**Background**

Farm-robotics firms, universities and training workshops try out self-driving on tracks and fields. They need a four-wheel drive-by-wire unmanned chassis: a cabless electric load carrier with a flat deck, driven by a computer or a hand-held remote. Their workshops have hand tools, a welder and a trolley jack, and do their own repairs.

**Goals**

- Carry 500 kg on a deck of at least 2,000 x 900 mm, no more than 900 mm high. Trial equipment stands on the same deck.
- Laden, reach 25 km/h on the level, climb 5% all day and 30% for short stretches, and stand on 30% without power.
- Cover 40 km laden on farm tracks, and recharge within 8 hours.
- Turn within a 4 m radius, measured at the outer front wheel.
- Keep all wheels on the ground over 60 mm ruts, with 170 mm of ground clearance.
- Anyone beside it, on any side, or holding the remote can stop it. It starts to brake by itself within 0.5 s after commands cease. No single fault may leave it without brakes.
- Battery and drive units can be exchanged with hand tools and a jack.

**Constraints**

- 40 vehicles a year.
- At most 2,800 mm long, 1,400 mm wide with the wheels straight, and 700 kg empty, for a car trailer.
- Rain, mud and dust.
- Both ends are guarded, and the guards take a 500 N push anywhere.
- It uses the customers' 15 inch wheels: five M12 studs on a 139.7 mm circle, 108 mm centre bore, mud tyres 660 x 185 mm.
- Mains supply 230 V, 16 A; commands over CAN; survey antennas with 5/8-11 UNC threads.
- The maker is a small special-vehicle builder with machining, welding, sheet, tube and coating shops. Castings, forgings, mouldings, hydraulics, drives and electronics can be had from outside suppliers.

## Design

**What the field asks of it**

I allow 600 kg empty. With 500 kg on the deck that is 1,100 kg: 10.8 kN, or 2.7 kN a wheel. A 30% climb with 2% rolling drag takes 10.8 x (0.287 + 0.019) = 3.3 kN, which is 1,090 N·m at a 330 mm wheel radius. For bumps I take 2.5 times the standing load.

**Getting it to move and turn**

1. *Steered front wheels, not skid steering.* Skidding round on the spot on firm ground takes about 0.8 x 5.4 kN x 1,550/√(1,550² + 1,040²) = 3.6 kN a side, or 1.2 kN·m. That is twice what the 30% climb asks of a side, and it tears up the field. Front steering at about 30 degrees on a 1,550 mm wheelbase puts the turning centre 1,550/tan 30 + 520 = 3,205 mm from the outer rear wheel, so the outer front wheel runs on √(3,205² + 1,550²) = 3.6 m.

2. *One motor and differential per axle.* The climb asks 545 N·m of each axle. A 65 N·m motor through 12:1 at 90% gives 700. Continuously, 16 N·m gives about 175, against 125 on a 5% grade. Ungeared hub motors would need 273 N·m each, four inverters, and would ride unsprung in the mud. The price is two open differentials: one spinning wheel limits its axle.

3. *A bought electric rack.* Turning a standing laden wheel takes 0.8 x 2.7 kN x 85 mm = 183 N·m; the 85 mm combines 54 mm of scrub radius with the tyre's width. At full lock the steering levers are 83 and 122 mm, so the rack needs 183/0.083 + 183/0.122 = 3.7 kN. It gives 5 kN at peak and 2.5 kN rated, so standing turns must be short.

**Two equal axles under one ladder**

4. *Bolt-on modules.* Suspension brackets welded to the long frame would need a jig for the whole vehicle, and the drive unit would have to come out piecemeal. Instead each axle is a welded subframe, mostly of folded S235, with its transaxle, arms and dampers, held by four M14 bolts. The 18 mm holes leave 2 mm each way for welding scatter. The rear module is the front one turned round, with a fixed 8 mm toe bracket where the rack would be and a proportioning valve as its brake tee.

5. *Double wishbones.* A live axle would put the 34 kg transaxle among the unsprung mass. Equal, parallel 300 mm arms match the 300 mm half shafts, so the shafts hardly change length; the inner joints slide 12 mm each way for the rest. Wheels drop 70 mm and rise 50 mm from the empty stance, and the payload uses about 20 mm of that rise. A 2.5 g bump bends an upper leg with about 350 N·m. In 28 x 5 tube (1,790 mm³) that is 195 MPa, so the legs are S355.

6. *Main rails 80 x 40 x 2.5.* With the whole payload at midspan, each sees 4.9 kN x 1,550/4/2 = 950 N·m, or 82 MPa at rest and 205 in a bump. S235 yields at 235, so what the battery adds and the sills take off has to be worked out.

7. *Full-floating hubs.* Each runs on two 32008 taper roller bearings on a hollow 42CrMo4 spindle. The half shaft carries torque only: 450 N·m with the parking brake on, against its rated 600.

**Stopping, whatever fails**

8. *Two separate kinds of brake.* An electric actuator pushes a tandem master cylinder: 2 kN on a 19 mm bore is 70 bar. Front and rear circuits are separate, and if one leaks half the 28 mm stroke is left for the other. Spring-applied brakes on the motor shafts need power to release. Together they give 2 x 75 x 12/0.33 = 5.45 kN, against 3.1 kN on 30%.

9. *One stop loop.* It runs through four buttons, one on each side box, one in the nose and one in the tail, and through the charger's interlock and the radio receiver. With buttons on the left and in the nose alone, anyone at the right or the rear would depend on the remote. Opened, it cuts traction and steering and applies both brakes. The control board does the same 0.3 s after the last command.

**Keeping 77 V dry and within reach**

10. *Battery in the belly.* A 7.7 kWh pack on the deck would take up cargo room and raise the weight. It lies between the axles in a closed cage, and slides out to the right once that side box and cover are off.

11. *Side boxes with rear hatches.* The left one holds charger and traction fuses, the right one the 12 V battery and controller. Each is welded tight and has one gasketed hatch. The end housings are open behind, so they drain through 20 mm holes.

12. *Cables and hoses.* The harness runs along the middle between the main rails and enters the central housing and the side boxes through grommets. Copper pipe runs to a tee on each module; braided hoses with slack run on to the calipers.

**Deck and guards**

13. *A 2 mm sheet with two ribs.* The sheet lies on the frame with its top at 795 mm, and the ribs reach 810 mm. The skirts, with the side rails welded to them, and three lashing tabs a side screw to a strip along each sill.

14. *Guards of 32 x 2 tube.* A 500 N push on the outermost front tube, level with one arm, gives up to 500 x 350 = 175 N·m in that arm, or 131 MPa.

**Making 40 a year**

- Frame and subframes: sawn tube and laser-cut, folded sheet, mostly S235, welded in jigs and powder coated. Press tools would not pay at this volume.
- Side boxes and end housings: DC01 sheet, 1.5 mm, folded so that few seams need sealing.
- Wishbones: bent and notched tube with turned eyes and cups; press seats reamed after welding.
- Knuckles: laser-cut S355, welded, then faced and bored, so that welding distortion doesn't reach the spindle.
- Hubs, spindles and drive flanges: turned from bar.
- Bought: transaxles, half shafts, rack, dampers, calipers, brake unit, wheels, batteries, power electronics and sensors.

**Order of assembly**

1. Weld and coat the frame; set its nuts.
2. Slide in the battery; fit converter, contactor, inverters and covers.
3. Build both axle modules on the bench and bolt them under the rails.
4. Tie in the harness; fit the side boxes and connect through their hatches.
5. Fit the deck, end plates and skirts, then end housings and guards.
6. Fit wheels and loose deck equipment; fill the oil, bleed the brakes, set the toe, and try the stop loop on stands.

For service, a module comes down on a jack after its four bolts, cables, brake pipe and any harness ties are released. At the rear, the guard and the end housing come off first, since the housing reaches under the module's flange.

**Check against the brief**

- Payload 500 kg: met for spread loads, which put 2.5 x 82/2 = 103 MPa in the main rails in a bump, against 235. A crate on four small feet needs boards under it: one foot on a rib's hole in the longest bay puts about 230 MPa in the rib at rest, close to its yield, if the sheet doesn't help, and a bump would bend it. Whether the buyers will lay boards has yet to be asked; if not, the ribs must be deeper.
- Deck: 2,400 mm long over its tapered ends, 1,082 mm wide between the rail feet, 810 mm high: met when bare. Missed while computer, receiver and camera stand on it. They must move to the deck's ends, between the antennas; a way up past the end members for their dozen leads, and room between the end plates' screws, have to be worked out. The antennas would be in the load's way too, so they stand on the end plates, two to each, where (2,400 - 2,000)/2 leaves 200 mm for antennas 160 mm wide; what a tall load hides from them, and they from the lidar, has to be tested.
- Speed: 250 wheel rpm is 31 km/h, and 25 km/h at 4% drag takes 432 N x 6.9 m/s = 3 kW of the motors' 10: met.
- Grades: 5% at rated torque and 30% at peak torque: met. Time on 30% is limited by motor heat, to be tested.
- Standing on 30%: met, 5.45 against 3.1 kN.
- Range: at 4% drag, for soft tracks, 432 N x 40 km is 4.8 kWh, or 6.0 from the pack at 80%: to be tested.
- Charging: 7.7 kWh at 1.3 kW, about 6 hours: met.
- Turning radius: 3.6 m: met.
- Ruts: 70 mm of droop empty, more when laden: met.
- Ground clearance: about 190 mm at the lower ball joints, which leaves 20 mm for tyre squash, empty or laden: to be tested.
- Stopping from any side: met, by a button on each side and at each end. The tail's lies between the guard's bars, which leave 675 - 425 - 32 = 218 mm for a hand. The remote opens the loop by the receiver's relay, but its specification names no stop key yet: one must be added.
- Lost commands: the board acts after 0.3 s, which leaves 0.2 s for the brakes to bite: to be timed, and the 0.3 s cut if they need more.
- Single brake fault: covered by the layout; stopping distances to be tested.
- Exchange with hand tools: to be tested. The pack weighs 69 kg, so it takes two people. That is still 35 kg each at knee height, so a tray of folded 3 mm S235 goes with each vehicle, and the pack slides out onto it. A ring with three clamp screws fixes the tray to the trolley jack's saddle, and the side cover's two lowest screws hold it to the cage posts, or the jack could roll away or tip as the weight comes on; how steady the jack stands under it once unscrewed has to be tested.
- Size: 2,545 x 1,260 mm: met.
- Mass: about 600 kg estimated; to be weighed.
- Guard push: the front arms see up to 131 MPa, against 235, and the rear ones, 335 mm long, less; the feet, their screws and the housing walls behind them are to be tested. The nose camera stands 7.5 mm proud of the front guard and the range sensor 2 mm; each must be set back or be smaller.
- Rain and mud: sealing to be tested.
- Wheels: five M12 studs on 139.7 mm, met. Hub nose and drive flange are drawn at 108.0 mm, with no play in a 108 mm bore, and must be turned down to a sliding fit.
- Mains, CAN and antenna threads: met; the charger's 1.3 kW is well within 230 V x 16 A = 3.7 kW.

Tight spots: the tie rods pass the subframe by an estimated 6 mm at lock and droop, and a tyre passes its lashing tab by 15 mm at full bump. Both are to be checked on the first vehicle.

I have yet to put the new places of computer, receiver and deck camera, the battery's tray with its ring, the changes to nose camera and range sensor, the smaller hub nose and drive flange, and the remote's stop key into the model below. I won't release it without them.

design.py (build123d, millimetres) builds the pieces and their assembly, and ends with product, the parts list, where each made piece names the folder of its shop programs. Its other words: bodies: what moves as one, the first standing still; joins: how the copies of a body hold; joints: a tree, each at 0 in the pose drawn; stops: copies that meet at the end of a range; loops: pins that close a linkage; couples: gears, screws, belts and cables; followers: pushed along until they touch; rolls: how it runs on the floor; springs: their two ends; cables: drawn only; order: each copy with the way it comes from, and how far; show: about six seconds of the product at work; along: threaded on before the wire is fixed; carries: the load of its use; yearly: how many are made in a year; spec: the ratings, loads, sizes and flows of such a product; drives: what moves each axis; tools: tool points with their payload. Part 1 of 6:

FILE: design.py
"""Four-wheel drive-by-wire unmanned chassis: a flat deck on two equal axle modules. X forward, Y left, Z up."""

import math
from functools import cache

from build123d import *


def sin(degrees):
    return math.sin(math.radians(degrees))


def cos(degrees):
    return math.cos(math.radians(degrees))


def tan(degrees):
    return math.tan(math.radians(degrees))


# Stance
WHEELBASE, TRACK = 1550, 1040
TYRE_D, TYRE_W, TREAD_DEPTH, TREAD_PITCHES = 660, 185, 11, 34
AXLE_Z = TYRE_D / 2
RIM_D, BEAD_D, WELL_D, RIM_W, RIM_T = 416, 381, 340, 166, 3  # rim 15 x 5.5 J
STUDS, STUD_CIRCLE, WHEEL_WINDOWS, WHEEL_DISC_T = 5, 139.7, 8, 4.5  # bolt pattern 5 x 139.7
CLEAR = {3: 3.4, 4: 4.5, 5: 5.5, 6: 6.6, 8: 9, 10: 11, 12: 12.5, 14: 15}  # clearance holes
CLINCH_HOLE, BUTTON_HOLE, RIVET_NUT_HOLE, ACCESS_HOLE, EARTH_HOLE = 8.7, 22.3, 9, 14, 6
EDGE_BREAK = 0.3  # on the cut edges of sheet and tube that a hand meets

# Deck
DECK_MID, DECK_CORNER, DECK_TIP, DECK_BAY = 50, 1150, 1200, 1020  # from the deck's middle: corners, tips, end plates
RIM_Z, DECK_Z, DECK_T = 808, 795, 2
SKIRT_Y, SKIRT_T, LEDGE_W, SKIRT_DROP, LOBE_DROP, LIP_DROP = 575, 2, 40, 48, 73, 12.5
END_PLATE_FLAT, END_DROP, END_SIDE_DROP = 290, 50, 56
RIB_Y, RIB_W, RIB_H, RIB_WALL = 250, 30, 15, 1.5
RIB_HOLES, RIB_HOLE, DECK_DRAINS, DRAIN_HOLE = [(x, 0) for x in (-785, 0, 785)], 8, (775, 345), 10
END_PLATE_SCREWS = [(DECK_BAY + 75, y) for y in (-360, -120, 120, 360)] + [(DECK_BAY + 27, y) for y in (-240, 240)]
DECK_GROMMET, DECK_GROMMET_HOLE, DECK_HOLE = (-240, 490), 50, 10  # the deck's screws have 2 of play each way
SKIRT_LOBES = [(-935, -785), (-350, -225), (-20, 110), (298, 445), (850, 985)]
SKIRT_NOTCH = 42
SKIRT_SCREW_Z, TAB_X, TAB_PITCH = 744, [-866, 15, 905], 24
SKIRT_SCREW_X = [-924, -902, -802, -328, -240, 965]
SIDE_BOX_SCREW_X = [96, 335, 432, 640]
STRIP_X, STRIP_Z, STRIP_T, STRIP_HOLE, STRIP_PITCH = (-935, 985), (733, 786), 3, 7, 60
TAB_W, TAB_H, TAB_T, TAB_EYE, TAB_EYE_DROP = 44, 54, 3, 14, 15  # a tab sits high on its screws, to clear the tyre at full bump
TUBE_D, TUBE_WALL, TUBE_BEND = 32, 2, 64
SIDE_RAIL_X, SIDE_RAIL_Y, SIDE_RAIL_Z = (-1118, 1148), 568, 849
COLLAR_D, COLLAR_T, COLLAR_GAP = 43, 5, 112
COLLAR_X = [-922, -360, 288, 840]  # the long collars; a short one follows each
DECK_SCREW_X = [x + COLLAR_GAP for x in COLLAR_X]  # from inside the sills

# Frame
FRAME_Z, MEMBER, PLAIN_WALL, HEAVY_WALL = DECK_Z - DECK_T, 40, 2, 2.5
UNDER_Z = FRAME_Z - MEMBER
SILL_Y, SILL_HALF, END_MEMBER_W = SKIRT_Y - SKIRT_T - STRIP_T - MEMBER / 2, 1110, 100
MAIN_Y, MAIN_H, MAIN_WALL, MAIN_HALF = 170, 80, 2.5, 1151
MAIN_Z = UNDER_Z - MAIN_H
CAGE_X, CAGE_Y, BELLY_Z, FLOOR_T = (-300, 345), 365, 372, 2.5
CAGE_MID, CAGE_HALF = sum(CAGE_X) / 2, (CAGE_X[1] - CAGE_X[0]) / 2
FLOOR_Z = BELLY_Z + MEMBER + FLOOR_T
CROSS_X = [-660, CAGE_X[0], CAGE_MID, CAGE_X[1], 680]
SLEEVE_D, SLEEVE_HOLE, PAD_T, SPACER_D = 24, 24.2, 8, 16
COVER_SCREW_Z, SIDE_COVER_T, END_COVER_T = [440, 575, 710], 1.5, 3
GROMMET_HOLE, WALL_HOLE, SPINE_Y, SPINE_Z, CROSSING_X, CROSSING_Z = 60, 20, 100, 708, (DECK_GROMMET[0], 215), 690  # where the harness passes
TIES_X, TIE_W = [-870, -520, 520, 870], 8
END_GROMMETS, SIDE_GROMMETS = [(y, SPINE_Z) for y in (-SPINE_Y, 0, SPINE_Y)], [(x, CROSSING_Z) for x in CROSSING_X]

# End housings and guards; lengths count from the deck's middle, outward
SKIN_T, BOX_Y, BOX_LIP = 1.5, 241, 20
BOX_FACE = MAIN_HALF + PAD_T + SKIN_T
BOX_SECTION = [(BOX_FACE, UNDER_Z - 1), (BOX_FACE, 470), (BOX_FACE - 25, 376), (BOX_FACE - 70, 331), (BOX_FACE - 183, 331)]
BOX_FLOOR_X, BOX_FLOOR_Z = BOX_FACE - 128, BOX_SECTION[-1][1] + SKIN_T
BOX_INLET, BOX_CAMERA, BOX_TAB, BOX_GROMMET, CAMERA_LEAD = (78, 500), (0, 715), (BOX_FACE - 55, 570), (BOX_FACE - 40, 690), (0, 630)
BOX_BUTTON, TAIL_BUTTON, RESERVOIR_AT, BOX_EARTH, BOX_SCREW = (-40, 630), (-100, 560), (-150, 600), (0, 560), (212, 677)  # the stop buttons lie between the guards' bars
BOX_DRAINS, WALL_RIB, WALL_RIB_SIZE = (36, BOX_Y - 20), [(BOX_FACE - 92, 535), (BOX_FACE - 48, 448)], (8, 3)
GUARD_Y, STUB_Z, FOOT_T, GUARD_SCREWS = 225, 720, 5, [(172, 703), (172, 727)]
GUARD_TOP, GUARD_KNEE, GUARD_FOOT = (1243, 790), (1284, 600), (1170, 400)
GUARD_END, GUARD_BAR_Z, BRACE_Z, BRACE_KNEE, BRACE_TOP_Y = (1191, 560), (675, 425), 652, (1250, 360), 505
LAMP_SIZE, LAMP_AT, LAMP_SCREW = (32, 114, 70), (1218, 315, 731), 30
HOOP_X, HOOP_Z = 1225, (500, 900)
WING_Y, WING_Z, WING_POST_Y = 575, (530, 757), 368
EYE_ROD, EYE_Z, EYE_Y, EYE_H, MARKER_Z, MARKER_L = 14, 634, (455, 522), 46, 688, 136
LINK_REACH, LINK_W, LINK_T = {"rear": 56, "front": 84}, 26, 4
LINK_SCREWS = {"rear": (BOX_FACE - 30, 422), "front": (BOX_FACE - 14, 590)}
STRUT_Y, STRUT_D, RANGE_Z, LIDAR_PLATE, LIDAR_PLATE_T, LIDAR_SCREW, LIDAR_BACK = 80, 22, 826, 92, 6, 28, 75

# Side boxes
SIDE_BOX_X, SIDE_BOX_Y, SIDE_BOX_KNEE, SIDE_BOX_EAVE, WING_TIP = (70, 365), 630, 600, 728, 665
SIDE_BOX_IN = CAGE_Y + MEMBER / 2 + SIDE_COVER_T + 6.5  # room for the cover's screw heads and two grommets' rims
HATCH_RIM, HATCH_GAP, GASKET_T, GASKET_SEAT, SIDE_BUTTON_X = 22, 1, 3, 2.2, 130
LID_GAP = 1.5  # under sill and cross member, for the scatter of the two weldments
RECESS_X, RECESS_Z, RECESS_DEPTH = (110, 340), (440, 585), 26
PANEL_X, PANEL_Z = [195, 245, 295], 540
BELLY_SCREW_X = [110, 290]
BOARD_SIZE, BOARD_HOLES, HEADER_AT = (140, 100), [(x, y) for x in (-64, 64) for y in (-44, 44)], (0, 30)

# What stands on the deck
ANTENNA_AT = [(DECK_TIP - 80, y) for y in (-460, 460)]  # on each end plate, from the deck's middle; the leads pass outside the end member
LEAD_HOLE, FOOT_RECESS = 12, (22, 3.5)  # under each magnetic foot
ANTENNA_D, ANTENNA_H, POST_D, POST_L, MAGNET_D, MAGNET_H = 160, 50, 20, 88, 78, 14
UNC_D, UNC_PITCH, UNC_L = 15.875, 2.309, 20  # 5/8-11 UNC survey thread
WHIP_AT, WHIP_L, WHIP_LEAN = (-945, 515), 478, 4
REMOTE_AT, REMOTE_SIZE = (-884, -392), (164, 142, 42)
COMPUTER_AT, COMPUTER_SIZE = (-392, 385), (155, 135, 60)
RECEIVER_AT, RECEIVER_SIZE = (-125, 430), (150, 105, 38)
ADAPTER_AT, ADAPTER_SIZE = (-570, 490), (180, 72, 62)
DECK_CAMERA_AT = (256, -372)
COMPUTER_FEET, RECEIVER_FEET, ADAPTER_FEET = (55, 45), (55, 30), (60, 16)  # M4 screws from under the deck

# Suspension: equal, parallel wishbones, so that the half shafts keep their length
KINGPIN_Y, KINGPIN_LEAN, BALL_RISE = TRACK / 2 - 100, 8, 118
ARM_L, ARM_HANG, ARM_SPREAD, ARM_SWEEP = 300, 10, 110, 40
WHEEL_TRAVEL = (-70, 50)  # droop and bump from the empty stance; at full bump a tyre is 15 clear of its lashing tab
ARM_OUT, ARM_DOWN = ARM_L * cos(ARM_HANG), ARM_L * sin(ARM_HANG)
BALL = {way: (KINGPIN_Y - way * BALL_RISE * tan(KINGPIN_LEAN), AXLE_Z + way * BALL_RISE) for way in (1, -1)}  # upper, lower
PIVOT = {way: (y - ARM_OUT, z + ARM_DOWN) for way, (y, z) in BALL.items()}
DIFF_Z, INNER_CV_Y = AXLE_Z + ARM_DOWN, KINGPIN_Y - ARM_OUT
ARM_RANGE = [ARM_HANG - math.degrees(math.asin((ARM_DOWN - rise) / ARM_L)) for rise in WHEEL_TRAVEL]
LEG_D, LEG_WALL, LEG_BEND = 28, 5, 56  # laden, a 2.5 g bump bends an upper leg with 350 N m: 195 MPa
LEG_KNEE = ARM_L - ARM_SPREAD / tan(ARM_SWEEP)
EYE_D, EYE_L, BUSH_D, BUSH_L, CLEVIS_W, PIVOT_BOLT = 34, 36, 25, 41.9, 42, 12  # each clevis is welded on a gauge block and left bare inside; the bolt closes it on the bush's sleeve
CUP_D, CUP_H, JOINT_D, BALL_D, STUD_RISE, BALL_STUD, STUD_HOLE = 50, 30, 38, 26, 30, 14, 14.2
PINCH_STUD, PINCH_HOLE, PINCH_OFFSET, PINCH_HALF, PINCH_NOSE, PINCH_SLIT = 18, 10.5, 12.5, 18, 24, 2  # a ball joint's stud is clamped by a cross bolt, which lies in its groove
CIRCLIP = (36, 44, 1.75)  # DIN 471, 38: groove, outside, thickness
SEAT_AT, DAMPER_TOP, DAMPER_EYE_W, CHEEK_T = (205, 35), (300, 752), 32, 5
DAMPER_D, DAMPER_L, DAMPER_ROD, SPRING_D, SPRING_WIRE, SPRING_SEAT, SPRING_CAP = 42, 150, 14, 80, 10.5, 38, 32


def damper_foot(lift=0):
    """Y and Z of the damper's lower eye when the wishbones have risen by so many degrees."""
    hang = ARM_HANG - lift
    return PIVOT[1][0] + SEAT_AT[0] * cos(hang) + SEAT_AT[1] * sin(hang), PIVOT[1][1] - SEAT_AT[0] * sin(hang) + SEAT_AT[1] * cos(hang)


DAMPER_FITTED = math.dist(damper_foot(), DAMPER_TOP)
DAMPER_OUT, DAMPER_IN = (abs(math.dist(damper_foot(lift), DAMPER_TOP) - DAMPER_FITTED) for lift in ARM_RANGE)

# Subframe
CHANNEL_T, CHANNEL_BACK, CHANNEL_NOSE, CHANNEL_END, CHANNEL_TOP, WEB_H, SUBFRAME_WEB_T = 4, 28, 17, 22, 278, 88, 8
BULKHEAD_X, BULKHEAD_T, BULKHEAD_Y, BULKHEAD_FOOT, BULKHEAD_FLANGE = ARM_SPREAD + CLEVIS_W / 2 + CHANNEL_T, 4, 165, 240, 56
FLANGE_TIP, WALL_NOTCH = (20, BOX_Y - 10), (12, 20)  # a flange's depth at its ends, and from where; the notch in a tail wall that clears it
TIE_SCALLOP = (385, 55, 20)  # in a bulkhead's edge: height of its middle, half its length, depth to its corner
MODULE_BOLT_X, MODULE_HOLE = BULKHEAD_X + 33, 18  # the holes leave 2 each way for the scatter of two weldments
SHOE_W, SHOE_T, SHOE_DROP, WASHER_M14 = 54, 5, 50, (15, 28, 2.5)
TOWER_TUBE, TOWER_WALL = (225, 647), 3
HOSE_D, HOSE_CLIP, CLIP_RISE, CLIP_T = 8, (160, 556), 16, 2  # the screw of a brake hose's clip
CRADLE_W, CRADLE_T, CRADLE_DROP, CRADLE_Z = 170, 5, 32, DIFF_Z - 106
CRADLE_BOLTS = [(x, y) for x in (-65, 65) for y in (-48, 30)]

# Wheel end; lengths count from the kingpin, outward
WEB_AT, KNUCKLE_T, WEB_FACING, EAR_T, EAR_R, EAR_ROOT = 42.5, 12, 0.5, 20, 20, 76
PILOT_D, SPINDLE_BOLTS, SPINDLE_FLANGE = 60, 90, (110, 10)
CALIPER_BOLTS, WEB_SEAT, WEB_CLAMPS = (82, 38), 114, (52, 70)  # the web is screwed to the mill's fixture beside its faced seat
BEARING_BORE, BEARING_D, BEARING_W, BEARING_AT = 40, 68, 19, (74, 105)  # taper roller bearing 32008
SEAL_BORE, SEAL_W, SPINDLE_BORE, SPINDLE_END, LOCK_NUT = 52, 8, 30, 137, (58, 9)  # seal 52 x 68 x 8, lock nut KM8
TAB_WASHER, KEYWAY, SHIM_T, STUB_BUSH = (62, 1.25, 6, 17.5), (7, 17), 1, (32, 20)  # MB8: outside, thickness, its inner tab's width and reach
HUB_AT, HUB_NOSE_D, HUB_MOUTH, HUB_FLANGE_D, HUB_FLANGE_AT = (65, 139), 108, 72, 168, (103, 115)  # the nose centres a wheel's 108 bore; the mouth takes the KM8 socket, 68 across
DISC_D, DISC_BORE, DISC_AT, DISC_BOLTS, DISC_SHOULDER = 238, 84, (74, 84), 100, 116
FLANGE_T, FLANGE_BOSS, FLANGE_BOLTS, SPLINE = 10, (48, 10), 90, (26, 23, 18)
WEB_T = KNUCKLE_T - WEB_FACING
SPINDLE_AT = WEB_AT + WEB_T
FLANGE_FACE = HUB_AT[1] + FLANGE_T
NUT_FACE = FLANGE_FACE + FLANGE_BOSS[1]
CV_BELL, CV_CAGE, CV_RACE, CV_PIN, CV_PLAY, SHAFT_D, STUB_D = 38, 28, 21, 8, 0.3, 20, 28
PLUNGE_BELL, PLUNGE = 44, 12  # the inner joint slides so far each way

# Steering
TIE_BALL = (-125, 415, AXLE_Z + KNUCKLE_T / 2 + STUD_RISE)  # full lock: 32 degrees at the inner wheel, 28 at the outer
RACK_X, RACK_BALL_Y, RACK_TRAVEL, RACK_D, RACK_HALF = -172, 165, 60, 24, 78
RACK_Z = TIE_BALL[2] + (TIE_BALL[1] - RACK_BALL_Y) * tan(ARM_HANG)  # the inner balls lie on the rack's axis
TOE_Z = RACK_Z - STUD_RISE  # the top of the rear module's toe bracket
RACK_BOLTS = [(y, RACK_Z - drop) for y in (-48, 48) for drop in (62, 106)]
TIE_LENGTH = math.dist(TIE_BALL, (RACK_X, RACK_BALL_Y, RACK_Z))
TIE_ROD_D, TIE_ROD_L, TIE_THREAD, TIE_ENGAGED, TOE_T, TOE_BEND = 22, 140, 32, 22, 8, 10
PINION_D, WORM_RATIO, WORM_CENTRES, WORM_RISE = 16, 20, 44, 66

# Transaxle: (module, pinion's teeth, wheel's teeth, from, to along the shafts)
FIRST_STAGE, FINAL_STAGE = (2, 20, 60, -58, -42), (2.5, 17, 68, -36, -12)
LAYSHAFT_UP = FINAL_STAGE[0] * (FINAL_STAGE[1] + FINAL_STAGE[2]) / 2
MOTOR_UP = LAYSHAFT_UP + FIRST_STAGE[0] * (FIRST_STAGE[1] + FIRST_STAGE[2]) / 2
CASE_AT, CASE_SPLIT, CASE_WALL, CASE_NOSE = (-64, -2), -24, 5, 66
MOTOR_D, MOTOR_AT, STATOR_AT, ROTOR_D = 162, (14, 182), (45, 140), 88
SHAFT_BEARINGS = [(LAYSHAFT_UP, -74), (LAYSHAFT_UP, -8), (MOTOR_UP, -74), (MOTOR_UP, -22), (MOTOR_UP, 160)]  # 6204
DIFF_BEARINGS = [-58, 43]  # 6008

# Electrics and brakes: sizes, places, and the screws that hold them from behind
BATTERY_SIZE, BATTERY_AT, BATTERY_SCREWS = (520, 380, 225), (CAGE_MID, -40), (230, 160)
INVERTER_SIZE, INVERTER_Z, INVERTER_SCREWS, COVER_EARTH_Z = (230, 170, 62), 530, (100, 70), 480
CONTACTOR_AT, RESISTOR_AT, FRAME_EARTH, SMALL_SCREW = (-60, 270), (-190, 270), (285, 300), 32
CONVERTER_SIZE, CONVERTER_AT, CONVERTER_SCREW = (170, 80, 60), (150, 262), 65
WALL_UNIT_Y, WALL_UNIT_Z = 510, [620, 555, 490]  # fuses and relays stand on each side box's front wall, facing its hatch
CHARGER_SIZE, CHARGER_AT = (220, 120, 70), (215, 470)  # in the left box
AUX_SIZE, AUX_AT, AUX_SCREW, CONTROLLER_AT, CONTROLLER_SCREWS = (181, 77, 167), (176, -437), 65, (215, -540), (82, 20)  # in the right box
TEE_SIZE, TEE_Z = (40, 20, 20), 472
BRAKE_STROKE, BRAKE_AXIS, BRAKE_T, BRAKE_BOLT, BRAKE_FEET = 28, 48, 4, 30, [(x, y) for x in (-28, 28) for y in (26, 62)]


# ---------------------------------------------------------------- sketches and features that many pieces share

CUT, FROM_FLOOR = Mode.SUBTRACT, (Align.CENTER, Align.CENTER, Align.MIN)


def outline(corners, plane=Plane.XY):
    """A closed sketch through corners (u, v), or (u, v, radius) where it is rounded."""
    points, turns, edges = [Vector(*c[:2]) for c in corners], [], []
    for k, (corner, here) in enumerate(zip(corners, points)):
        back, on = (points[k - 1] - here).normalized(), (points[(k + 1) % len(points)] - here).normalized()
        radius, half = corner[2] if len(corner) > 2 else 0, back.get_angle(on) / 2
        reach = radius / tan(half)
        turns.append([here + back * reach, here + (back + on).normalized() * (radius / sin(half) - radius), here + on * reach] if reach > 1e-6 else [here])
    for k, turn in enumerate(turns):
        if (turn[0] - turns[k - 1][-1]).length > 1e-6:
            edges.append(Edge.make_line(turns[k - 1][-1], turn[0]))
        if len(turn) == 3:
            edges.append(Edge.make_three_point_arc(*turn))
    face = Face(Wire(edges))
    return plane * (face if face.normal_at().Z > 0 else -face)


def panel(u, v, radius=0, plane=Plane.XY):
    """A rectangle from u[0] to u[1] and from v[0] to v[1]."""
    return outline([(u[0], v[0], radius), (u[1], v[0], radius), (u[1], v[1], radius), (u[0], v[1], radius)], plane)


def both_ways(half):
    return -half, half


def mirrored(half):
    """The corners of an outline that is symmetric about v, from those of its right half."""
    return half + [(-c[0], *c[1:]) for c in reversed(half)]


def corners_of(u, v, about=(0, 0)):
    return [(about[0] + a, about[1] + b) for a in both_ways(u) for b in both_ways(v)]


def bolt_circle(d, count, start=0):
    return [(d / 2 * cos(start + 360 * k / count), d / 2 * sin(start + 360 * k / count)) for k in range(count)]


def circles(centres, d, plane=Plane.XY):
    with BuildSketch(plane) as sketch:
        with Locations(*centres):
            Circle(d / 2)
    return sketch.sketch


def lobe(lobes, plane=Plane.XY):
    """The outline round circles (v, radius) that lie in a row along v."""
    right = []
    for (v0, r0), (v1, r1) in zip(lobes, lobes[1:]):
        lean = math.degrees(math.asin((r0 - r1) / (v1 - v0)))
        right.append([(r * cos(lean), v + r * sin(lean)) for v, r in ((v0, r0), (v1, r1))])
    with BuildSketch(plane) as sketch:
        for v, radius in lobes:
            with Locations((0, v)):
                Circle(radius)
        for side in right:
            Polygon(*mirrored(side), align=None)
    return sketch.sketch


def half_section(corners):
    """Corners (radius, z) of a round piece, to be revolved about Z."""
    return outline(corners, Plane.XZ)


def ring_section(bore, d, start, end, chamfer=0):
    """A ring or a plain round along Z, its edges broken."""
    r0, r1, c = bore / 2, d / 2, chamfer
    outside = [(r1 - c, start), (r1, start + c), (r1, end - c), (r1 - c, end)] if c else [(r1, start), (r1, end)]
    inside = [(r0 + c, end), (r0, end - c), (r0, start + c), (r0 + c, start)] if c and bore else [(r0, end), (r0, start)]
    return half_section(outside + inside)


def hexagon(across_flats, plane=Plane.XY):
    return outline(bolt_circle(across_flats / cos(30), 6), plane)


def level(z):
    return Plane.XY.offset(z)


def box_section(w, h, wall):
    """A rectangular tube across X, w along Y and h along Z."""
    with BuildSketch(Plane.YZ) as sketch:
        RectangleRounded(w, h, wall + 1)
        RectangleRounded(w - 2 * wall, h - 2 * wall, 1, mode=CUT)
    return sketch.sketch


def sawn_ends(tube):
    """The edges at both ends of a tube that lies along X."""
    groups = tube.edges().group_by(Axis.X)
    return groups[0] + groups[-1]


def offset_line(points, by):
    """The open line that lies so far to the left of these points."""
    ways = [(Vector(*b) - Vector(*a)).normalized() for a, b in zip(points, points[1:])]
    lefts = [Vector(-w.Y, w.X) for w in ways]
    mitres = [(a + b) / (1 + a.dot(b)) for a, b in zip([lefts[0], *lefts], [*lefts, lefts[-1]])]
    return [(p[0] + by * m.X, p[1] + by * m.Y) for p, m in zip(points, mitres)]


def folded(points, t, plane, radius=None):
    """The section of a folded sheet: the metal lies left of the points, and the inside radius is one thickness if none is given."""
    radius, ways = radius or t, [Vector(*b) - Vector(*a) for a, b in zip(points, points[1:])]
    left = [a.cross(b).Z > 0 for a, b in zip(ways, ways[1:])]
    face = [(*p, r) for p, r in zip(points, [0, *(radius + t * turn for turn in left), 0])]
    back = [(*p, r) for p, r in zip(offset_line(points, t), [0, *(radius + t * (not turn) for turn in left), 0])]
    return outline(face + back[::-1], plane)


def edge_flange(a, b, t, drop, inset=1):
    """A flange folded down from the edge a to b of a sheet whose top is z = 0 and that lies left of the edge."""
    along = Vector(*b) - Vector(*a)
    way = along.normalized()
    across = Plane(Vector(*a) + way * inset, x_dir=(way.Y, -way.X, 0), z_dir=-way)
    with BuildPart() as flange:
        extrude(outline([(0, 0), (2 * t, 0, 2 * t), (2 * t, -drop), (t, -drop), (t, -t, t), (0, -t)], across), along.length - 2 * inset, dir=way)
    return flange.part


def cut_edges(sheet, open_hole=0):
    """Where the two sides of a flat or folded sheet meet its outline, its windows and the open holes of that diameter; other holes stay sharp, for clinch nuts and screw heads."""
    beside = {}
    for face in sheet.faces():
        for edge in face.edges():
            beside.setdefault(edge, []).append(face)
    sides = list(sheet.faces().sort_by(SortBy.AREA)[-2:])
    for face in sides:
        for edge in face.edges():
            sides += [other for other in beside[edge] if other not in sides and other.normal_at(edge @ 0.5).dot(face.normal_at(edge @ 0.5)) > 0.999]
    return [edge for edge, faces in beside.items() if sum(face in sides for face in faces) == 1 and (not edge.is_closed or math.isclose(2 * edge.radius, open_hole))]


def brushed(sheet, edge_break, open_hole=0):
    """A sheet piece with its cut edges broken; with 0, as the laser leaves it."""
    with BuildPart() as piece:
        add(sheet)
        if edge_break:
            chamfer(cut_edges(piece.part, open_hole), edge_break)
    return piece.part


def centre_line(points, radius):
    with BuildLine() as line:
        FilletPolyline(*points, radius=radius) if len(points) > 2 else Line(*points)
    return line.wire()


def tube_section(points, d, wall=0):
    """A round tube or rod across the start of its centre line."""
    with BuildSketch(Plane(points[0], z_dir=Vector(points[1]) - Vector(points[0]))) as sketch:
        Circle(d / 2)
        if wall:
            Circle(d / 2 - wall, mode=CUT)
    return sketch.sketch


def shortened(points, start=0, end=0):
    p = [Vector(q) for q in points]
    return [tuple(q) for q in (p[0] + (p[1] - p[0]).normalized() * start, *p[1:-1], p[-1] + (p[-2] - p[-1]).normalized() * end)]


def cope(at, along, d=TUBE_D):
    """The notch for the tube that a tube's end is welded to: a point of its axis, its direction and its diameter."""
    return at, along, d


def notch(at, along, d):
    with BuildSketch(Plane(at, z_dir=along)) as sketch:
        Circle(d / 2)
    return sketch.sketch


def between(a, b, where, value):
    """The point of the line a to b whose coordinate number `where` has this value."""
    share = (value - a[where]) / (b[where] - a[where])
    return tuple(p + (q - p) * share for p, q in zip(a, b))


def gear_outline(module, teeth, plane, tooth_at=90, backlash=0.15):
    """Involute teeth of 20 degrees, one of them centred at the angle tooth_at."""
    pitch = module * teeth / 2
    base, involute = pitch * cos(20), lambda angle: math.degrees(math.tan(angle) - angle)
    half = lambda r: 90 / teeth - math.degrees(backlash / 2 / pitch) + involute(math.radians(20)) - involute(math.acos(min(base / r, 1)))
    flank = [pitch - 1.25 * module, pitch - 0.45 * module, pitch + 0.25 * module, pitch + module]
    tooth = [(r, -half(r)) for r in flank] + [(r, half(r)) for r in reversed(flank)]
    return outline([(r * cos(a), r * sin(a)) for k in range(teeth) for r, off in tooth for a in [tooth_at + 360 * k / teeth + off]], plane)


def spline_corners(play=0):
    tip, root, teeth = SPLINE
    tooth = [(root, -0.36), (tip, -0.14), (tip, 0.14), (root, 0.36)]
    return [((d - play) / 2 * cos(a), (d - play) / 2 * sin(a)) for k in range(teeth) for d, off in tooth for a in [360 * (k + off) / teeth]]



MODULE_BOLTS_X = [axle + dx for axle in both_ways(WHEELBASE / 2) for dx in both_ways(MODULE_BOLT_X)]
TAB_SCREW_X = [x + dx for x in TAB_X for dx in both_ways(TAB_PITCH / 2)]
CAGE_H, CROSS_HALF, CAGE_RAIL_HALF, CAGE_CROSS_HALF, RIB_HALF = UNDER_Z - BELLY_Z, SILL_Y - MEMBER / 2, CAGE_HALF - MEMBER / 2, CAGE_Y - MEMBER / 2, DECK_BAY - 1
SLEEVE_HOLES, SILL_HOLES = [(x - DECK_MID, 0) for x in MODULE_BOLTS_X], [(x - DECK_MID, 0) for x in DECK_SCREW_X]
POST_HOLES, RAIL_HOLES = [(z - COVER_SCREW_Z[1], 0) for z in COVER_SCREW_Z], [(x - CAGE_MID, 0) for x in BELLY_SCREW_X]


def make_main_rail():
    with BuildPart() as rail:
        extrude(box_section(MEMBER, MAIN_H, MAIN_WALL), MAIN_HALF, both=True)
        extrude(circles(SLEEVE_HOLES, SLEEVE_HOLE), MAIN_H, both=True, mode=CUT)
    return rail.part


SLEEVE_L, SLEEVE_THREAD = MAIN_H + 4, 32
SLEEVE_SECTION = [(7, 0), (SLEEVE_D / 2 - 1, 0), (SLEEVE_D / 2, 1), (SLEEVE_D / 2, SLEEVE_L - 1), (SLEEVE_D / 2 - 1, SLEEVE_L), (7.5, SLEEVE_L), (7.5, SLEEVE_THREAD), (7, SLEEVE_THREAD)]


def make_module_sleeve():
    """Keeps the main rail from being crushed, and carries the M14 thread of a module bolt."""
    with BuildPart() as sleeve:
        revolve(half_section(SLEEVE_SECTION), Axis.Z)
    return sleeve.part


def make_sill():
    """Drilled after welding, in a jig that is pinned to the edge strip's holes and that also sets the skirt's bosses."""
    with BuildPart() as sill:
        extrude(box_section(MEMBER, MEMBER, HEAVY_WALL), SILL_HALF, both=True)
        extrude(circles(SILL_HOLES, CLEAR[6]), MEMBER, mode=CUT)
        extrude(circles(SILL_HOLES, ACCESS_HOLE), -MEMBER, mode=CUT)
    return sill.part


def make_cross_member():
    with BuildPart() as member:
        extrude(box_section(MEMBER, MEMBER, PLAIN_WALL), CROSS_HALF, both=True)
    return member.part


def make_end_member():
    with BuildPart() as member:
        extrude(box_section(END_MEMBER_W, MEMBER, PLAIN_WALL), CROSS_HALF, both=True)
        chamfer(sawn_ends(member.part), EDGE_BREAK)
    return member.part


SPACER_H, BOSS_H = RIM_Z - SKIRT_T - FRAME_Z, RIM_Z - SKIRT_T - DECK_Z


def spacer_section(h):
    return [(3, 0), (SPACER_D / 2, 0), (SPACER_D / 2, h - 0.5), (SPACER_D / 2 - 0.5, h), (3, h)]


def make_plate_spacer():
    """The six of an end plate are tacked to the frame while they are screwed to it, so that they match its holes."""
    with BuildPart() as spacer:
        revolve(half_section(spacer_section(SPACER_H)), Axis.Z)
    return spacer.part


def make_ledge_boss():
    """Under a short collar: its screw clamps the deck to the sill, and holds the side rail against cargo that shifts outward."""
    with BuildPart() as boss:
        revolve(half_section(spacer_section(BOSS_H)), Axis.Z)
    return boss.part


def make_cage_post():
    """Takes rivet nuts on two neighbouring faces, for the covers; the holes are symmetric about its middle."""
    with BuildPart() as post:
        extrude(box_section(MEMBER, MEMBER, HEAVY_WALL), CAGE_H / 2, both=True)
        chamfer(sawn_ends(post.part), EDGE_BREAK)
        extrude(circles(POST_HOLES, RIVET_NUT_HOLE), MEMBER, mode=CUT)
        extrude(circles(POST_HOLES, RIVET_NUT_HOLE, Plane.XZ), MEMBER, mode=CUT)
    return post.part


def make_cage_rail():
    with BuildPart() as rail:
        extrude(box_section(MEMBER, MEMBER, HEAVY_WALL), CAGE_RAIL_HALF, both=True)
        extrude(circles(RAIL_HOLES, RIVET_NUT_HOLE), -MEMBER, mode=CUT)
    return rail.part


def make_cage_cross_rail():
    with BuildPart() as rail:
        extrude(box_section(MEMBER, MEMBER, PLAIN_WALL), CAGE_CROSS_HALF, both=True)
    return rail.part


def pair(at, half=SMALL_SCREW):
    return [(at[0] - half, at[1]), (at[0] + half, at[1])]


FLOOR_SCREWS = pair(CONTACTOR_AT) + pair(RESISTOR_AT) + pair(CONVERTER_AT, CONVERTER_SCREW)


def make_cage_floor():
    """The battery's floor and the belly's skid plate."""
    lap = 12
    half_x, half_y, notch = CAGE_HALF - MEMBER / 2 + lap, CAGE_Y - MEMBER / 2 + lap, lap + 2
    quarter = [(half_x, half_y - notch), (half_x - notch, half_y - notch), (half_x - notch, half_y)]
    with BuildPart() as floor:
        extrude(outline([(CAGE_MID + x, y) for x, y in mirrored([(x, -y) for x, y in reversed(quarter)] + quarter)]), FLOOR_T)
        extrude(circles(corners_of(*BATTERY_SCREWS, BATTERY_AT), CLEAR[8]), FLOOR_T, mode=CUT)
        extrude(circles(FLOOR_SCREWS, CLEAR[6]), FLOOR_T, mode=CUT)
        extrude(circles([FRAME_EARTH], EARTH_HOLE), FLOOR_T, mode=CUT)
    return floor.part


def make_guard_pad():
    """Closes a main rail's end and takes two screws of the guard, and one of the end housing."""
    with BuildPart() as pad:
        extrude(panel((MAIN_Y - 27, BOX_Y - 6), (MAIN_Z - 7, UNDER_Z - 1), 4), PAD_T)
        extrude(circles(GUARD_SCREWS, 8), PAD_T, mode=CUT)
        extrude(circles([BOX_SCREW], 6), PAD_T, mode=CUT)
    return pad.part


def make_edge_strip(edge_break=EDGE_BREAK):
    """The perforated strip that shows under the skirt."""
    taken = SKIRT_SCREW_X + TAB_SCREW_X + SIDE_BOX_SCREW_X
    lashing = [x for x in range(STRIP_X[1] - 10, STRIP_X[0], -STRIP_PITCH) if min(abs(x - other) for other in taken) > 16]
    with BuildPart() as strip:
        extrude(panel(STRIP_X, STRIP_Z, 3), STRIP_T)
        for places, d in ((lashing, STRIP_HOLE), (SKIRT_SCREW_X + TAB_SCREW_X, CLINCH_HOLE), (SIDE_BOX_SCREW_X, CLEAR[6])):
            extrude(circles([(x, SKIRT_SCREW_Z) for x in places], d), STRIP_T, mode=CUT)
        extrude(circles([(x, SKIRT_SCREW_Z - TAB_EYE_DROP) for x in TAB_X], TAB_EYE), STRIP_T, mode=CUT)
    return brushed(strip.part, edge_break, STRIP_HOLE)


# ---------------------------------------------------------------- deck, skirts and side rails

DECK_UNIT_SCREWS = corners_of(*COMPUTER_FEET, COMPUTER_AT) + corners_of(*RECEIVER_FEET, RECEIVER_AT) + corners_of(*ADAPTER_FEET, ADAPTER_AT)


def make_deck(edge_break=EDGE_BREAK):
    with BuildPart() as deck:
        extrude(panel(both_ways(DECK_BAY + 6), both_ways(SILL_Y + 14), 3), DECK_T)
        extrude(circles([(x - DECK_MID, y) for x in DECK_SCREW_X for y in both_ways(SILL_Y)], DECK_HOLE), DECK_T, mode=CUT)
        extrude(circles(corners_of(*DECK_DRAINS), DRAIN_HOLE), DECK_T, mode=CUT)
        extrude(circles([(x - DECK_MID, y) for x, y in DECK_UNIT_SCREWS], CLEAR[4]), DECK_T, mode=CUT)
        extrude(circles([(DECK_GROMMET[0] - DECK_MID, DECK_GROMMET[1])], DECK_GROMMET_HOLE), DECK_T, mode=CUT)
        extrude(circles([(DECK_CAMERA_AT[0] - DECK_MID, DECK_CAMERA_AT[1])], LEAD_HOLE), DECK_T, mode=CUT)  # for the camera's lead, under its foot
    return brushed(deck.part, edge_break, DRAIN_HOLE)


def make_deck_rib():
    with BuildPart() as rib:
        extrude(box_section(RIB_W, RIB_H, RIB_WALL), RIB_HALF, both=True)
        chamfer(sawn_ends(rib.part), EDGE_BREAK)
        extrude(circles(RIB_HOLES, RIB_HOLE), RIB_H, mode=CUT)
    return rib.part


def make_end_plate(edge_break=EDGE_BREAK):
    """The tapered end of the deck, folded down all round; its top is z = 0."""
    t = SKIRT_T
    edge = [(DECK_BAY, -SKIRT_Y), (DECK_CORNER, -SKIRT_Y), (DECK_TIP, -END_PLATE_FLAT), (DECK_TIP, END_PLATE_FLAT), (DECK_CORNER, SKIRT_Y), (DECK_BAY, SKIRT_Y)]
    top = [(max(x, DECK_BAY + 2 * t), y) for x, y in offset_line(edge, 2 * t)]
    with BuildPart() as plate:
        extrude(outline(top), -t)
        for a, b, drop in zip(top, top[1:], (END_SIDE_DROP, END_DROP, END_DROP, END_DROP, END_SIDE_DROP)):
            add(edge_flange(a, b, t, drop))
        add(edge_flange(top[-1], top[0], t, LIP_DROP, inset=LEDGE_W - t))
        extrude(circles(END_PLATE_SCREWS, CLEAR[6]), -t, mode=CUT)
        extrude(circles(ANTENNA_AT, LEAD_HOLE), -t, mode=CUT)  # for the antennas' leads, under their feet
        if edge_break:
            chamfer([rim for rim in cut_edges(plate.part) if rim.center().Z < -2 * t], edge_break)
    return plate.part


def make_right_skirt(edge_break=EDGE_BREAK):
    """Ledge and lobed face in one; the face's outside is y = 0, the ledge's top z = 0."""
    start, end = DECK_MID - DECK_BAY + 1, DECK_MID + DECK_BAY - 1
    hem = [(start - 1, -SKIRT_NOTCH)]
    for x0, x1 in SKIRT_LOBES:
        hem += [(x0, hem[-1][1], 2), (x0, -LOBE_DROP, 3), (x1, -LOBE_DROP, 3), (x1, -SKIRT_DROP, 2)]
    hem += [(end + 1, -SKIRT_DROP), (end + 1, -LOBE_DROP - 5), (start - 1, -LOBE_DROP - 5)]
    screws = SKIRT_SCREW_X + TAB_SCREW_X + SIDE_BOX_SCREW_X[:3]
    with BuildPart() as skirt:
        extrude(folded([(LEDGE_W, -LIP_DROP), (LEDGE_W, 0), (0, 0), (0, -LOBE_DROP - 1)], SKIRT_T, Plane.YZ.offset(start)), end - start)
        extrude(outline(hem, Plane.XZ), 2 * SKIRT_T, both=True, mode=CUT)
        extrude(circles([(x, SKIRT_SCREW_Z - RIM_Z) for x in screws], CLEAR[6], Plane.XZ), 2 * SKIRT_T, both=True, mode=CUT)
        extrude(circles([(x, SKIRT_SCREW_Z - TAB_EYE_DROP - RIM_Z) for x in TAB_X], TAB_EYE + 2, Plane.XZ), 2 * SKIRT_T, both=True, mode=CUT)
    return brushed(skirt.part, edge_break)


def make_left_skirt(edge_break=EDGE_BREAK):
    with BuildPart() as skirt:
        add(mirror(make_right_skirt(edge_break), Plane.XZ, mode=Mode.PRIVATE))
    return skirt.part


def collar(leg):
    """A ring round the side rail, on a foot that stands on the ledge; u points outward from the rail's axis."""
    foot, face = RIM_Z - SIDE_RAIL_Z, SKIRT_Y - SIDE_RAIL_Y
    outer = [(face, foot), (face, foot - leg), (face + 5, foot - leg, 2), (face + 5, -14)] if leg else [(face - 2 * SKIRT_T, foot), (face - 2 * SKIRT_T, foot + 14, 10), (face + 5, -14)]
    with BuildPart() as ring:
        extrude(circles([(0, 0)], COLLAR_D), COLLAR_T)
        extrude(outline([(-12, -14), (-12, foot + 14, 10), (face - LEDGE_W + 6, foot + 4), (face - LEDGE_W + 6, foot), *outer]), COLLAR_T)
        extrude(circles([(0, 0)], TUBE_D + 0.4), COLLAR_T, mode=CUT)
    return ring.part


def make_long_collar():
    return collar(LOBE_DROP - 28)


def make_short_collar():
    return collar(0)


def make_side_rail():
    with BuildPart() as rail:
        revolve(ring_section(TUBE_D - 2 * TUBE_WALL, TUBE_D, *SIDE_RAIL_X, EDGE_BREAK), Axis.Z)
    return rail.part


def make_lashing_tab():
    """Hangs from two screws, whose line is v = 0."""
    with BuildPart() as tab:
        extrude(panel(both_ways(TAB_W / 2), both_ways(TAB_H / 2), 5), TAB_T)
        extrude(circles(pair((0, 0), TAB_PITCH / 2), CLEAR[6]), TAB_T, mode=CUT)
        extrude(circles([(0, -TAB_EYE_DROP)], TAB_EYE), TAB_T, mode=CUT)
    return tab.part


# ---------------------------------------------------------------- central housing, side boxes and end housings

COVER_Z = (BELLY_Z + 2, UNDER_Z - 1)
COVER_HOLES_Z = [z - COVER_SCREW_Z[1] + (BELLY_Z + UNDER_Z) / 2 for z in COVER_SCREW_Z]


def make_side_cover(edge_break=EDGE_BREAK):
    """Reaches up to the deck between the cross members. The covers' edges, and the bundles in their grommets, are sealed with mastic."""
    slot = MEMBER / 2 + 1
    with BuildPart() as cover:
        extrude(panel((CAGE_X[0] - 12, CAGE_X[1] + 18), (COVER_Z[0], FRAME_Z - 1), 3), SIDE_COVER_T)
        for x in CROSS_X[1:4]:
            extrude(panel((x - slot, x + slot), (COVER_Z[1], FRAME_Z)), SIDE_COVER_T, mode=CUT)
        extrude(circles([(x, z) for x in CAGE_X for z in COVER_HOLES_Z], CLEAR[6]), SIDE_COVER_T, mode=CUT)
        extrude(circles(SIDE_GROMMETS, GROMMET_HOLE), SIDE_COVER_T, mode=CUT)
    return brushed(cover.part, edge_break)


def make_end_cover(edge_break=EDGE_BREAK):
    """Closes the central housing, and is the cooling plate of an inverter, bare under it"""
    side, slot = CAGE_Y + 17, MEMBER / 2 + 1.5
    half = [(side, COVER_Z[0], 3), (side, COVER_Z[1], 3), (MAIN_Y + slot, COVER_Z[1]), (MAIN_Y + slot, MAIN_Z - 2, 2), (MAIN_Y - slot, MAIN_Z - 2, 2), (MAIN_Y - slot, COVER_Z[1])]
    with BuildPart() as cover:
        extrude(outline(mirrored(half)), END_COVER_T)
        extrude(circles([(y, z) for y in both_ways(CAGE_Y) for z in COVER_HOLES_Z] + corners_of(*INVERTER_SCREWS, (0, INVERTER_Z)), CLEAR[6]), END_COVER_T, mode=CUT)
        extrude(circles(END_GROMMETS, GROMMET_HOLE), END_COVER_T, mode=CUT)
        extrude(circles([(0, COVER_EARTH_Z)], EARTH_HOLE), END_COVER_T, mode=CUT)
    return brushed(cover.part, edge_break)


SIDE_BOX_SECTION = [(CAGE_Y - 14, BELLY_Z - SKIN_T), (SIDE_BOX_Y, BELLY_Z - SKIN_T), (SIDE_BOX_Y, SIDE_BOX_KNEE), (SILL_Y + MEMBER / 2, SIDE_BOX_EAVE), (SILL_Y + MEMBER / 2, UNDER_Z - 0.5)]


SLOPE_FOOT, SLOPE_TOP = SIDE_BOX_SECTION[2:4]
SLOPE, SLOPE_RUN = Plane((0, *SLOPE_FOOT), x_dir=(1, 0, 0), z_dir=(0, SLOPE_FOOT[1] - SLOPE_TOP[1], SLOPE_TOP[0] - SLOPE_FOOT[0])), math.dist(SLOPE_FOOT, SLOPE_TOP)
SIDE_BUTTON = (SIDE_BUTTON_X, SLOPE_RUN / 2)


def side_box_skin(floor_holes):
    """Floor, outer wall and sloped top of the left box; the top runs on forward as a wing over the tyre."""
    run, (back, front), clear = SLOPE_RUN, SIDE_BOX_X, 6
    with BuildPart() as skin:
        extrude(folded(SIDE_BOX_SECTION, SKIN_T, Plane.YZ.offset(back)), WING_TIP - back)
        extrude(outline([(front, -clear), (front, clear), (WING_TIP, run - clear), (WING_TIP + 1, run - clear), (WING_TIP + 1, -clear)], SLOPE), clear, both=True, mode=CUT)
        extrude(panel((CAGE_Y - 20, SIDE_BOX_Y + 1), (BELLY_Z - clear, SIDE_BOX_KNEE + 2), plane=Plane.YZ.offset(front)), WING_TIP, mode=CUT)
        extrude(panel(RECESS_X, RECESS_Z, 4, Plane.XZ.offset(-SIDE_BOX_Y)), clear, both=True, mode=CUT)
        extrude(circles([(x, SKIRT_SCREW_Z) for x in SIDE_BOX_SCREW_X], CLINCH_HOLE, Plane.XZ.offset(-SLOPE_TOP[0])), clear, both=True, mode=CUT)
        extrude(circles([(x, CAGE_Y) for x in BELLY_SCREW_X] + floor_holes, CLEAR[6], level(BELLY_Z)), clear, both=True, mode=CUT)
        extrude(circles([(back + 24, SIDE_BOX_Y - 20)], 4, level(BELLY_Z)), clear, both=True, mode=CUT)  # lets condensate out
        extrude(circles([SIDE_BUTTON], BUTTON_HOLE, SLOPE), 2 * SKIN_T, both=True, mode=CUT)  # for the stop button
    return skin.part


CHARGER_SCREWS = corners_of(CHARGER_SIZE[0] / 2 - 15, CHARGER_SIZE[1] / 2 - 15, CHARGER_AT)
RIGHT_BOX_SCREWS = pair(AUX_AT, AUX_SCREW) + corners_of(*CONTROLLER_SCREWS, CONTROLLER_AT)


def make_left_box_skin(edge_break=EDGE_BREAK):
    """Holds the charger and the traction fuses."""
    with BuildPart() as skin:
        add(side_box_skin(CHARGER_SCREWS))
    return brushed(skin.part, edge_break)


def make_right_box_skin(edge_break=EDGE_BREAK):
    """Holds the controller, and the 12 V battery with its relays and breakers."""
    with BuildPart() as skin:
        add(mirror(side_box_skin([(x, -y) for x, y in RIGHT_BOX_SCREWS]), Plane.XZ, mode=Mode.PRIVATE))
    return brushed(skin.part, edge_break)


SIDE_BOX_BACK, SIDE_BOX_TOP = SIDE_BOX_IN + SKIN_T, UNDER_Z - LID_GAP
WALL_SCREWS = [spot for z in WALL_UNIT_Z for spot in pair((WALL_UNIT_Y, z))]


def box_inside(inset=0):
    """The corners of a side box's room, seen from its end and set in from its walls."""
    skin, top = offset_line(SIDE_BOX_SECTION, SKIN_T), SIDE_BOX_TOP - SKIN_T
    corners = [(SIDE_BOX_BACK, BELLY_Z), *skin[1:4], (skin[4][0], top), (SIDE_BOX_BACK, top)]
    return offset_line([corners[-1], *corners, corners[0]], inset)[1:-1]


def box_end(inset=0, radius=0):
    return outline([(*corner, radius or (SKIN_T + 1) * (k == 1)) for k, corner in enumerate(box_inside(inset))])


def make_side_box_wall():
    with BuildPart() as wall:
        extrude(box_end(), SKIN_T)
        extrude(circles(WALL_SCREWS, CLEAR[6]), SKIN_T, mode=CUT)
    return wall.part


def make_side_box_back(edge_break=EDGE_BREAK):
    with BuildPart() as back:
        extrude(panel(SIDE_BOX_X, (BELLY_Z, SIDE_BOX_TOP)), SKIN_T)
        extrude(circles(SIDE_GROMMETS[1:], GROMMET_HOLE), SKIN_T, mode=CUT)
    return brushed(back.part, edge_break)


def make_side_box_lid():
    with BuildPart() as lid:
        extrude(panel(SIDE_BOX_X, (SIDE_BOX_BACK, SIDE_BOX_SECTION[-1][0] - SKIN_T)), SKIN_T)
    return lid.part


def hatch_screws():
    line = box_inside(HATCH_RIM / 2)
    return [*line[:3], *line[4:], *[((line[k - 1][0] + line[k][0]) / 2, (line[k - 1][1] + line[k][1]) / 2) for k in (0, 1, 2)]]


def make_hatch_frame():
    with BuildPart() as rim:
        extrude(box_end(), SKIN_T)
        extrude(box_end(HATCH_RIM, 3), SKIN_T, mode=CUT)
        extrude(circles(hatch_screws(), CLINCH_HOLE), SKIN_T, mode=CUT)
    return rim.part


def make_hatch_gasket():
    """Drawn at its free thickness, a good quarter of which the hatch takes up"""
    with BuildPart() as gasket:
        extrude(box_end(HATCH_GAP + 1, 3), GASKET_T)
        extrude(box_end(HATCH_RIM - 1, 3), GASKET_T, mode=CUT)
        extrude(circles(hatch_screws(), CLEAR[6]), GASKET_T, mode=CUT)
    return gasket.part


def make_hatch(edge_break=EDGE_BREAK):
    """The whole rear wall of a side box, flush with its edge."""
    with BuildPart() as hatch:
        extrude(box_end(HATCH_GAP, 3), SKIN_T)
        extrude(circles(hatch_screws(), CLEAR[6]), SKIN_T, mode=CUT)
    return brushed(hatch.part, edge_break)

PAN_X, PAN_Z = (RECESS_X[0] + RECESS_X[1]) / 2, (RECESS_Z[0] + RECESS_Z[1]) / 2


def recess_pan(buttons):
    """The recess in a side box: a tray whose back is z = 0, with 22 mm holes; its corners are welded shut."""
    half_x, half_z = (RECESS_X[1] - RECESS_X[0]) / 2 + 1, (RECESS_Z[1] - RECESS_Z[0]) / 2 + 1
    floor = [(-half_x, -half_z), (half_x, -half_z), (half_x, half_z), (-half_x, half_z)]
    with BuildPart() as pan:
        extrude(outline(floor), -SKIN_T)
        for a, b in zip(floor, floor[1:] + floor[:1]):
            add(edge_flange(a, b, SKIN_T, RECESS_DEPTH, inset=0.5))
        extrude(circles([(PAN_X - x, PANEL_Z - PAN_Z) for x in buttons], BUTTON_HOLE), -SKIN_T, mode=CUT)
    return pan.part


def make_switch_pan():
    return recess_pan(PANEL_X)


def make_service_pan():
    return recess_pan(PANEL_X[1:2])


def end_skin(edge_break, face_holes, floor_holes=()):
    """Face, chin and floor of an end housing; a lip stiffens the floor's free edge, and four holes drain it."""
    face, both_sides = Plane.YZ.offset(BOX_FACE), lambda spots: [(side * y, z) for y, z in spots for side in (1, -1)]
    with BuildPart() as skin:
        extrude(folded([(BOX_SECTION[-1][0], BOX_SECTION[-1][1] + BOX_LIP), *BOX_SECTION[::-1]], SKIN_T, Plane.XZ), BOX_Y - SKIN_T, both=True)
        for spots, d in ((both_sides(GUARD_SCREWS), CLEAR[8]), (both_sides([BOX_SCREW]), CLEAR[6]), (pair(BOX_CAMERA, 18), CLEAR[4]), *face_holes):
            extrude(circles(spots, d, face), 2 * SKIN_T, both=True, mode=CUT)
        for spots, d in ((corners_of(*BOX_DRAINS, (BOX_FLOOR_X, 0)), 2 * DRAIN_HOLE), *floor_holes):
            extrude(circles(spots, d, level(BOX_FLOOR_Z)), 2 * SKIN_T, both=True, mode=CUT)
    return brushed(skin.part, edge_break, 2 * DRAIN_HOLE)


NOSE_FLOOR_SCREWS = [(BOX_FLOOR_X + x, y) for x, y in BRAKE_FEET]
RESERVOIR_SIZE, RESERVOIR_FEET, RESERVOIR_BOSS = (70, 76, 44), pair((0, 20), 22), ((0, -18), 30)
RESERVOIR_SCREWS, RESERVOIR_HOLE = [(RESERVOIR_AT[0] + u, RESERVOIR_AT[1] + v) for u, v in RESERVOIR_FEET], (RESERVOIR_AT[0], RESERVOIR_AT[1] + RESERVOIR_BOSS[0][1])


def make_tail_skin(edge_break=EDGE_BREAK):
    return end_skin(edge_break, [([BOX_INLET, TAIL_BUTTON], BUTTON_HOLE), ([CAMERA_LEAD], LEAD_HOLE), ([BOX_EARTH], EARTH_HOLE)])


def make_nose_skin(edge_break=EDGE_BREAK):
    return end_skin(edge_break, [([BOX_BUTTON], BUTTON_HOLE), ([BOX_CAMERA], LEAD_HOLE), (RESERVOIR_SCREWS, CLEAR[6]), ([RESERVOIR_HOLE], RESERVOIR_BOSS[1] + 1)], [(NOSE_FLOOR_SCREWS, CLEAR[6])])


TAB_LEAN = 25
BOX_TAB_SCREWS = [(BOX_TAB[0] + s * cos(TAB_LEAN), BOX_TAB[1] + s * sin(-TAB_LEAN)) for s in both_ways(TAB_PITCH / 2)]


def end_wall(clinched):
    with BuildPart() as wall:
        extrude(outline([BOX_SECTION[0], *[(*p, 2 * SKIN_T) for p in BOX_SECTION[1:-1]], BOX_SECTION[-1], (BOX_SECTION[-1][0], BOX_SECTION[0][1], 3)]), SKIN_T)
        extrude(circles(clinched, CLINCH_HOLE), SKIN_T, mode=CUT)
        extrude(circles([BOX_GROMMET], WALL_HOLE), SKIN_T, mode=CUT)
    return wall.part


def make_tail_wall(edge_break=EDGE_BREAK):
    (deep, high), edge, z = WALL_NOTCH, BOX_SECTION[-1][0], MAIN_Z - BULKHEAD_T / 2
    with BuildPart() as wall:
        add(end_wall([LINK_SCREWS["rear"], *BOX_TAB_SCREWS]))
        extrude(panel((edge - deep, edge + deep), (z - high / 2, z + high / 2), 5), SKIN_T, mode=CUT)  # clears the rear bulkhead's flange
    return brushed(wall.part, edge_break)


def make_wall_rib():
    """Runs slantwise over a tail wall, from its lashing tab toward the guard's link."""
    (a, b), (w, t) = WALL_RIB, WALL_RIB_SIZE
    with BuildPart() as rib:
        extrude(outline([(*corner, 2) for corner in offset_line([a, b], w / 2) + offset_line([b, a], w / 2)]), t)
    return rib.part


def make_nose_wall(edge_break=EDGE_BREAK):
    return brushed(end_wall([LINK_SCREWS["front"]]), edge_break)


# ---------------------------------------------------------------- guards: X points away from the deck's middle

NOTCHED = 8  # a notched tube ends so far short of the axis of the tube that it meets
UP, ACROSS, ALONG = (0, 0, 1), (0, 1, 0), (1, 0, 0)
TOP_TUBE_PATH = [(GUARD_END[0], -GUARD_END[1], 0), (GUARD_TOP[0], -END_PLATE_FLAT, 0), (GUARD_TOP[0], END_PLATE_FLAT, 0), (*GUARD_END, 0)]
UPRIGHT_LINE = [(x, 0, z) for x, z in (GUARD_TOP, GUARD_KNEE, GUARD_FOOT)]
UPRIGHT_PATH = shortened(UPRIGHT_LINE, NOTCHED)
UPRIGHT_WAY = tuple(Vector(UPRIGHT_LINE[0]) - Vector(UPRIGHT_LINE[1]))
HOOP_PATH = [(0, -GUARD_Y, HOOP_Z[0]), (0, -GUARD_Y, HOOP_Z[1]), (0, GUARD_Y, HOOP_Z[1]), (0, GUARD_Y, HOOP_Z[0])]
WING_PATH = shortened([(0, GUARD_Y, WING_Z[0]), (0, WING_Y, WING_Z[0]), (0, WING_Y, WING_Z[1]), (0, GUARD_Y, WING_Z[1])], NOTCHED, NOTCHED)
EYE_PATH = [(0, WING_POST_Y + TUBE_D / 2, EYE_Z), (0, EYE_Y[1], EYE_Z), (0, EYE_Y[1], EYE_Z - EYE_H), (0, EYE_Y[0], EYE_Z - EYE_H), (0, EYE_Y[0], EYE_Z - EYE_ROD - 0.5)]
EYE_BEND = 18
STUB_START = BOX_FACE + FOOT_T


def upright_x(z):
    return between(*(UPRIGHT_LINE[:2] if z > GUARD_KNEE[1] else UPRIGHT_LINE[1:]), 2, z)[0]


def brace_line(side):
    top = between(*TOP_TUBE_PATH[2:], 1, BRACE_TOP_Y)
    return [(upright_x(BRACE_Z), side * GUARD_Y, BRACE_Z), (BRACE_KNEE[0], side * BRACE_KNEE[1], BRACE_Z), (top[0], side * top[1], GUARD_TOP[1])]


def brace_path(side):
    return shortened(brace_line(side), NOTCHED + 1, NOTCHED + 1)


def brace_copes(side):
    line, top = brace_line(side), Vector(TOP_TUBE_PATH[3]) - Vector(TOP_TUBE_PATH[2])
    return [cope(line[0], UPRIGHT_WAY), cope(line[2], (top.X, side * top.Y, 0))]


UPRIGHT_COPES, WING_COPES = [cope(UPRIGHT_LINE[0], ACROSS)], [cope((0, GUARD_Y, z), UP) for z in WING_Z]
REAR_REACH, FRONT_REACH, STRUT_Z = upright_x(STUB_Z) - STUB_START, HOOP_X - STUB_START, (WING_Z[1], HOOP_Z[1])
# Straight tubes lie along Z: their two ends, and their notches
GUARD_BAR = both_ways(GUARD_Y - NOTCHED), [cope((0, 0, z), ALONG) for z in both_ways(GUARD_Y)]
REAR_STUB = (0, REAR_REACH - NOTCHED), [cope((0, 0, REAR_REACH), (0, UPRIGHT_WAY[2], UPRIGHT_WAY[0]))]
FRONT_STUB = (0, FRONT_REACH - NOTCHED), [cope((0, 0, FRONT_REACH), ACROSS)]
WING_POST = (WING_Z[0] + NOTCHED, WING_Z[1] - NOTCHED), [cope((0, 0, z), ACROSS) for z in WING_Z]
HOOP_STRUT = (STRUT_Z[0] + 12.5, STRUT_Z[1] - 12.5), [cope((0, 0, z), ACROSS) for z in STRUT_Z]


def bent_tube(path, copes=(), d=TUBE_D, wall=TUBE_WALL, radius=TUBE_BEND):
    with BuildPart() as tube:
        sweep(tube_section(path, d, wall), centre_line(path, radius))
        for met in copes:
            extrude(notch(*met), 2 * d, both=True, mode=CUT)
    return tube.part


def make_guard_top_tube():
    return bent_tube(TOP_TUBE_PATH)


def make_guard_upright():
    return bent_tube(UPRIGHT_PATH, UPRIGHT_COPES)


def straight_tube(length, copes, d=TUBE_D, wall=TUBE_WALL):
    with BuildPart() as tube:
        revolve(ring_section(d - 2 * wall, d, *length), Axis.Z)
        for met in copes:
            extrude(notch(*met), 2 * d, both=True, mode=CUT)
    return tube.part


def make_guard_bar():
    return straight_tube(*GUARD_BAR)
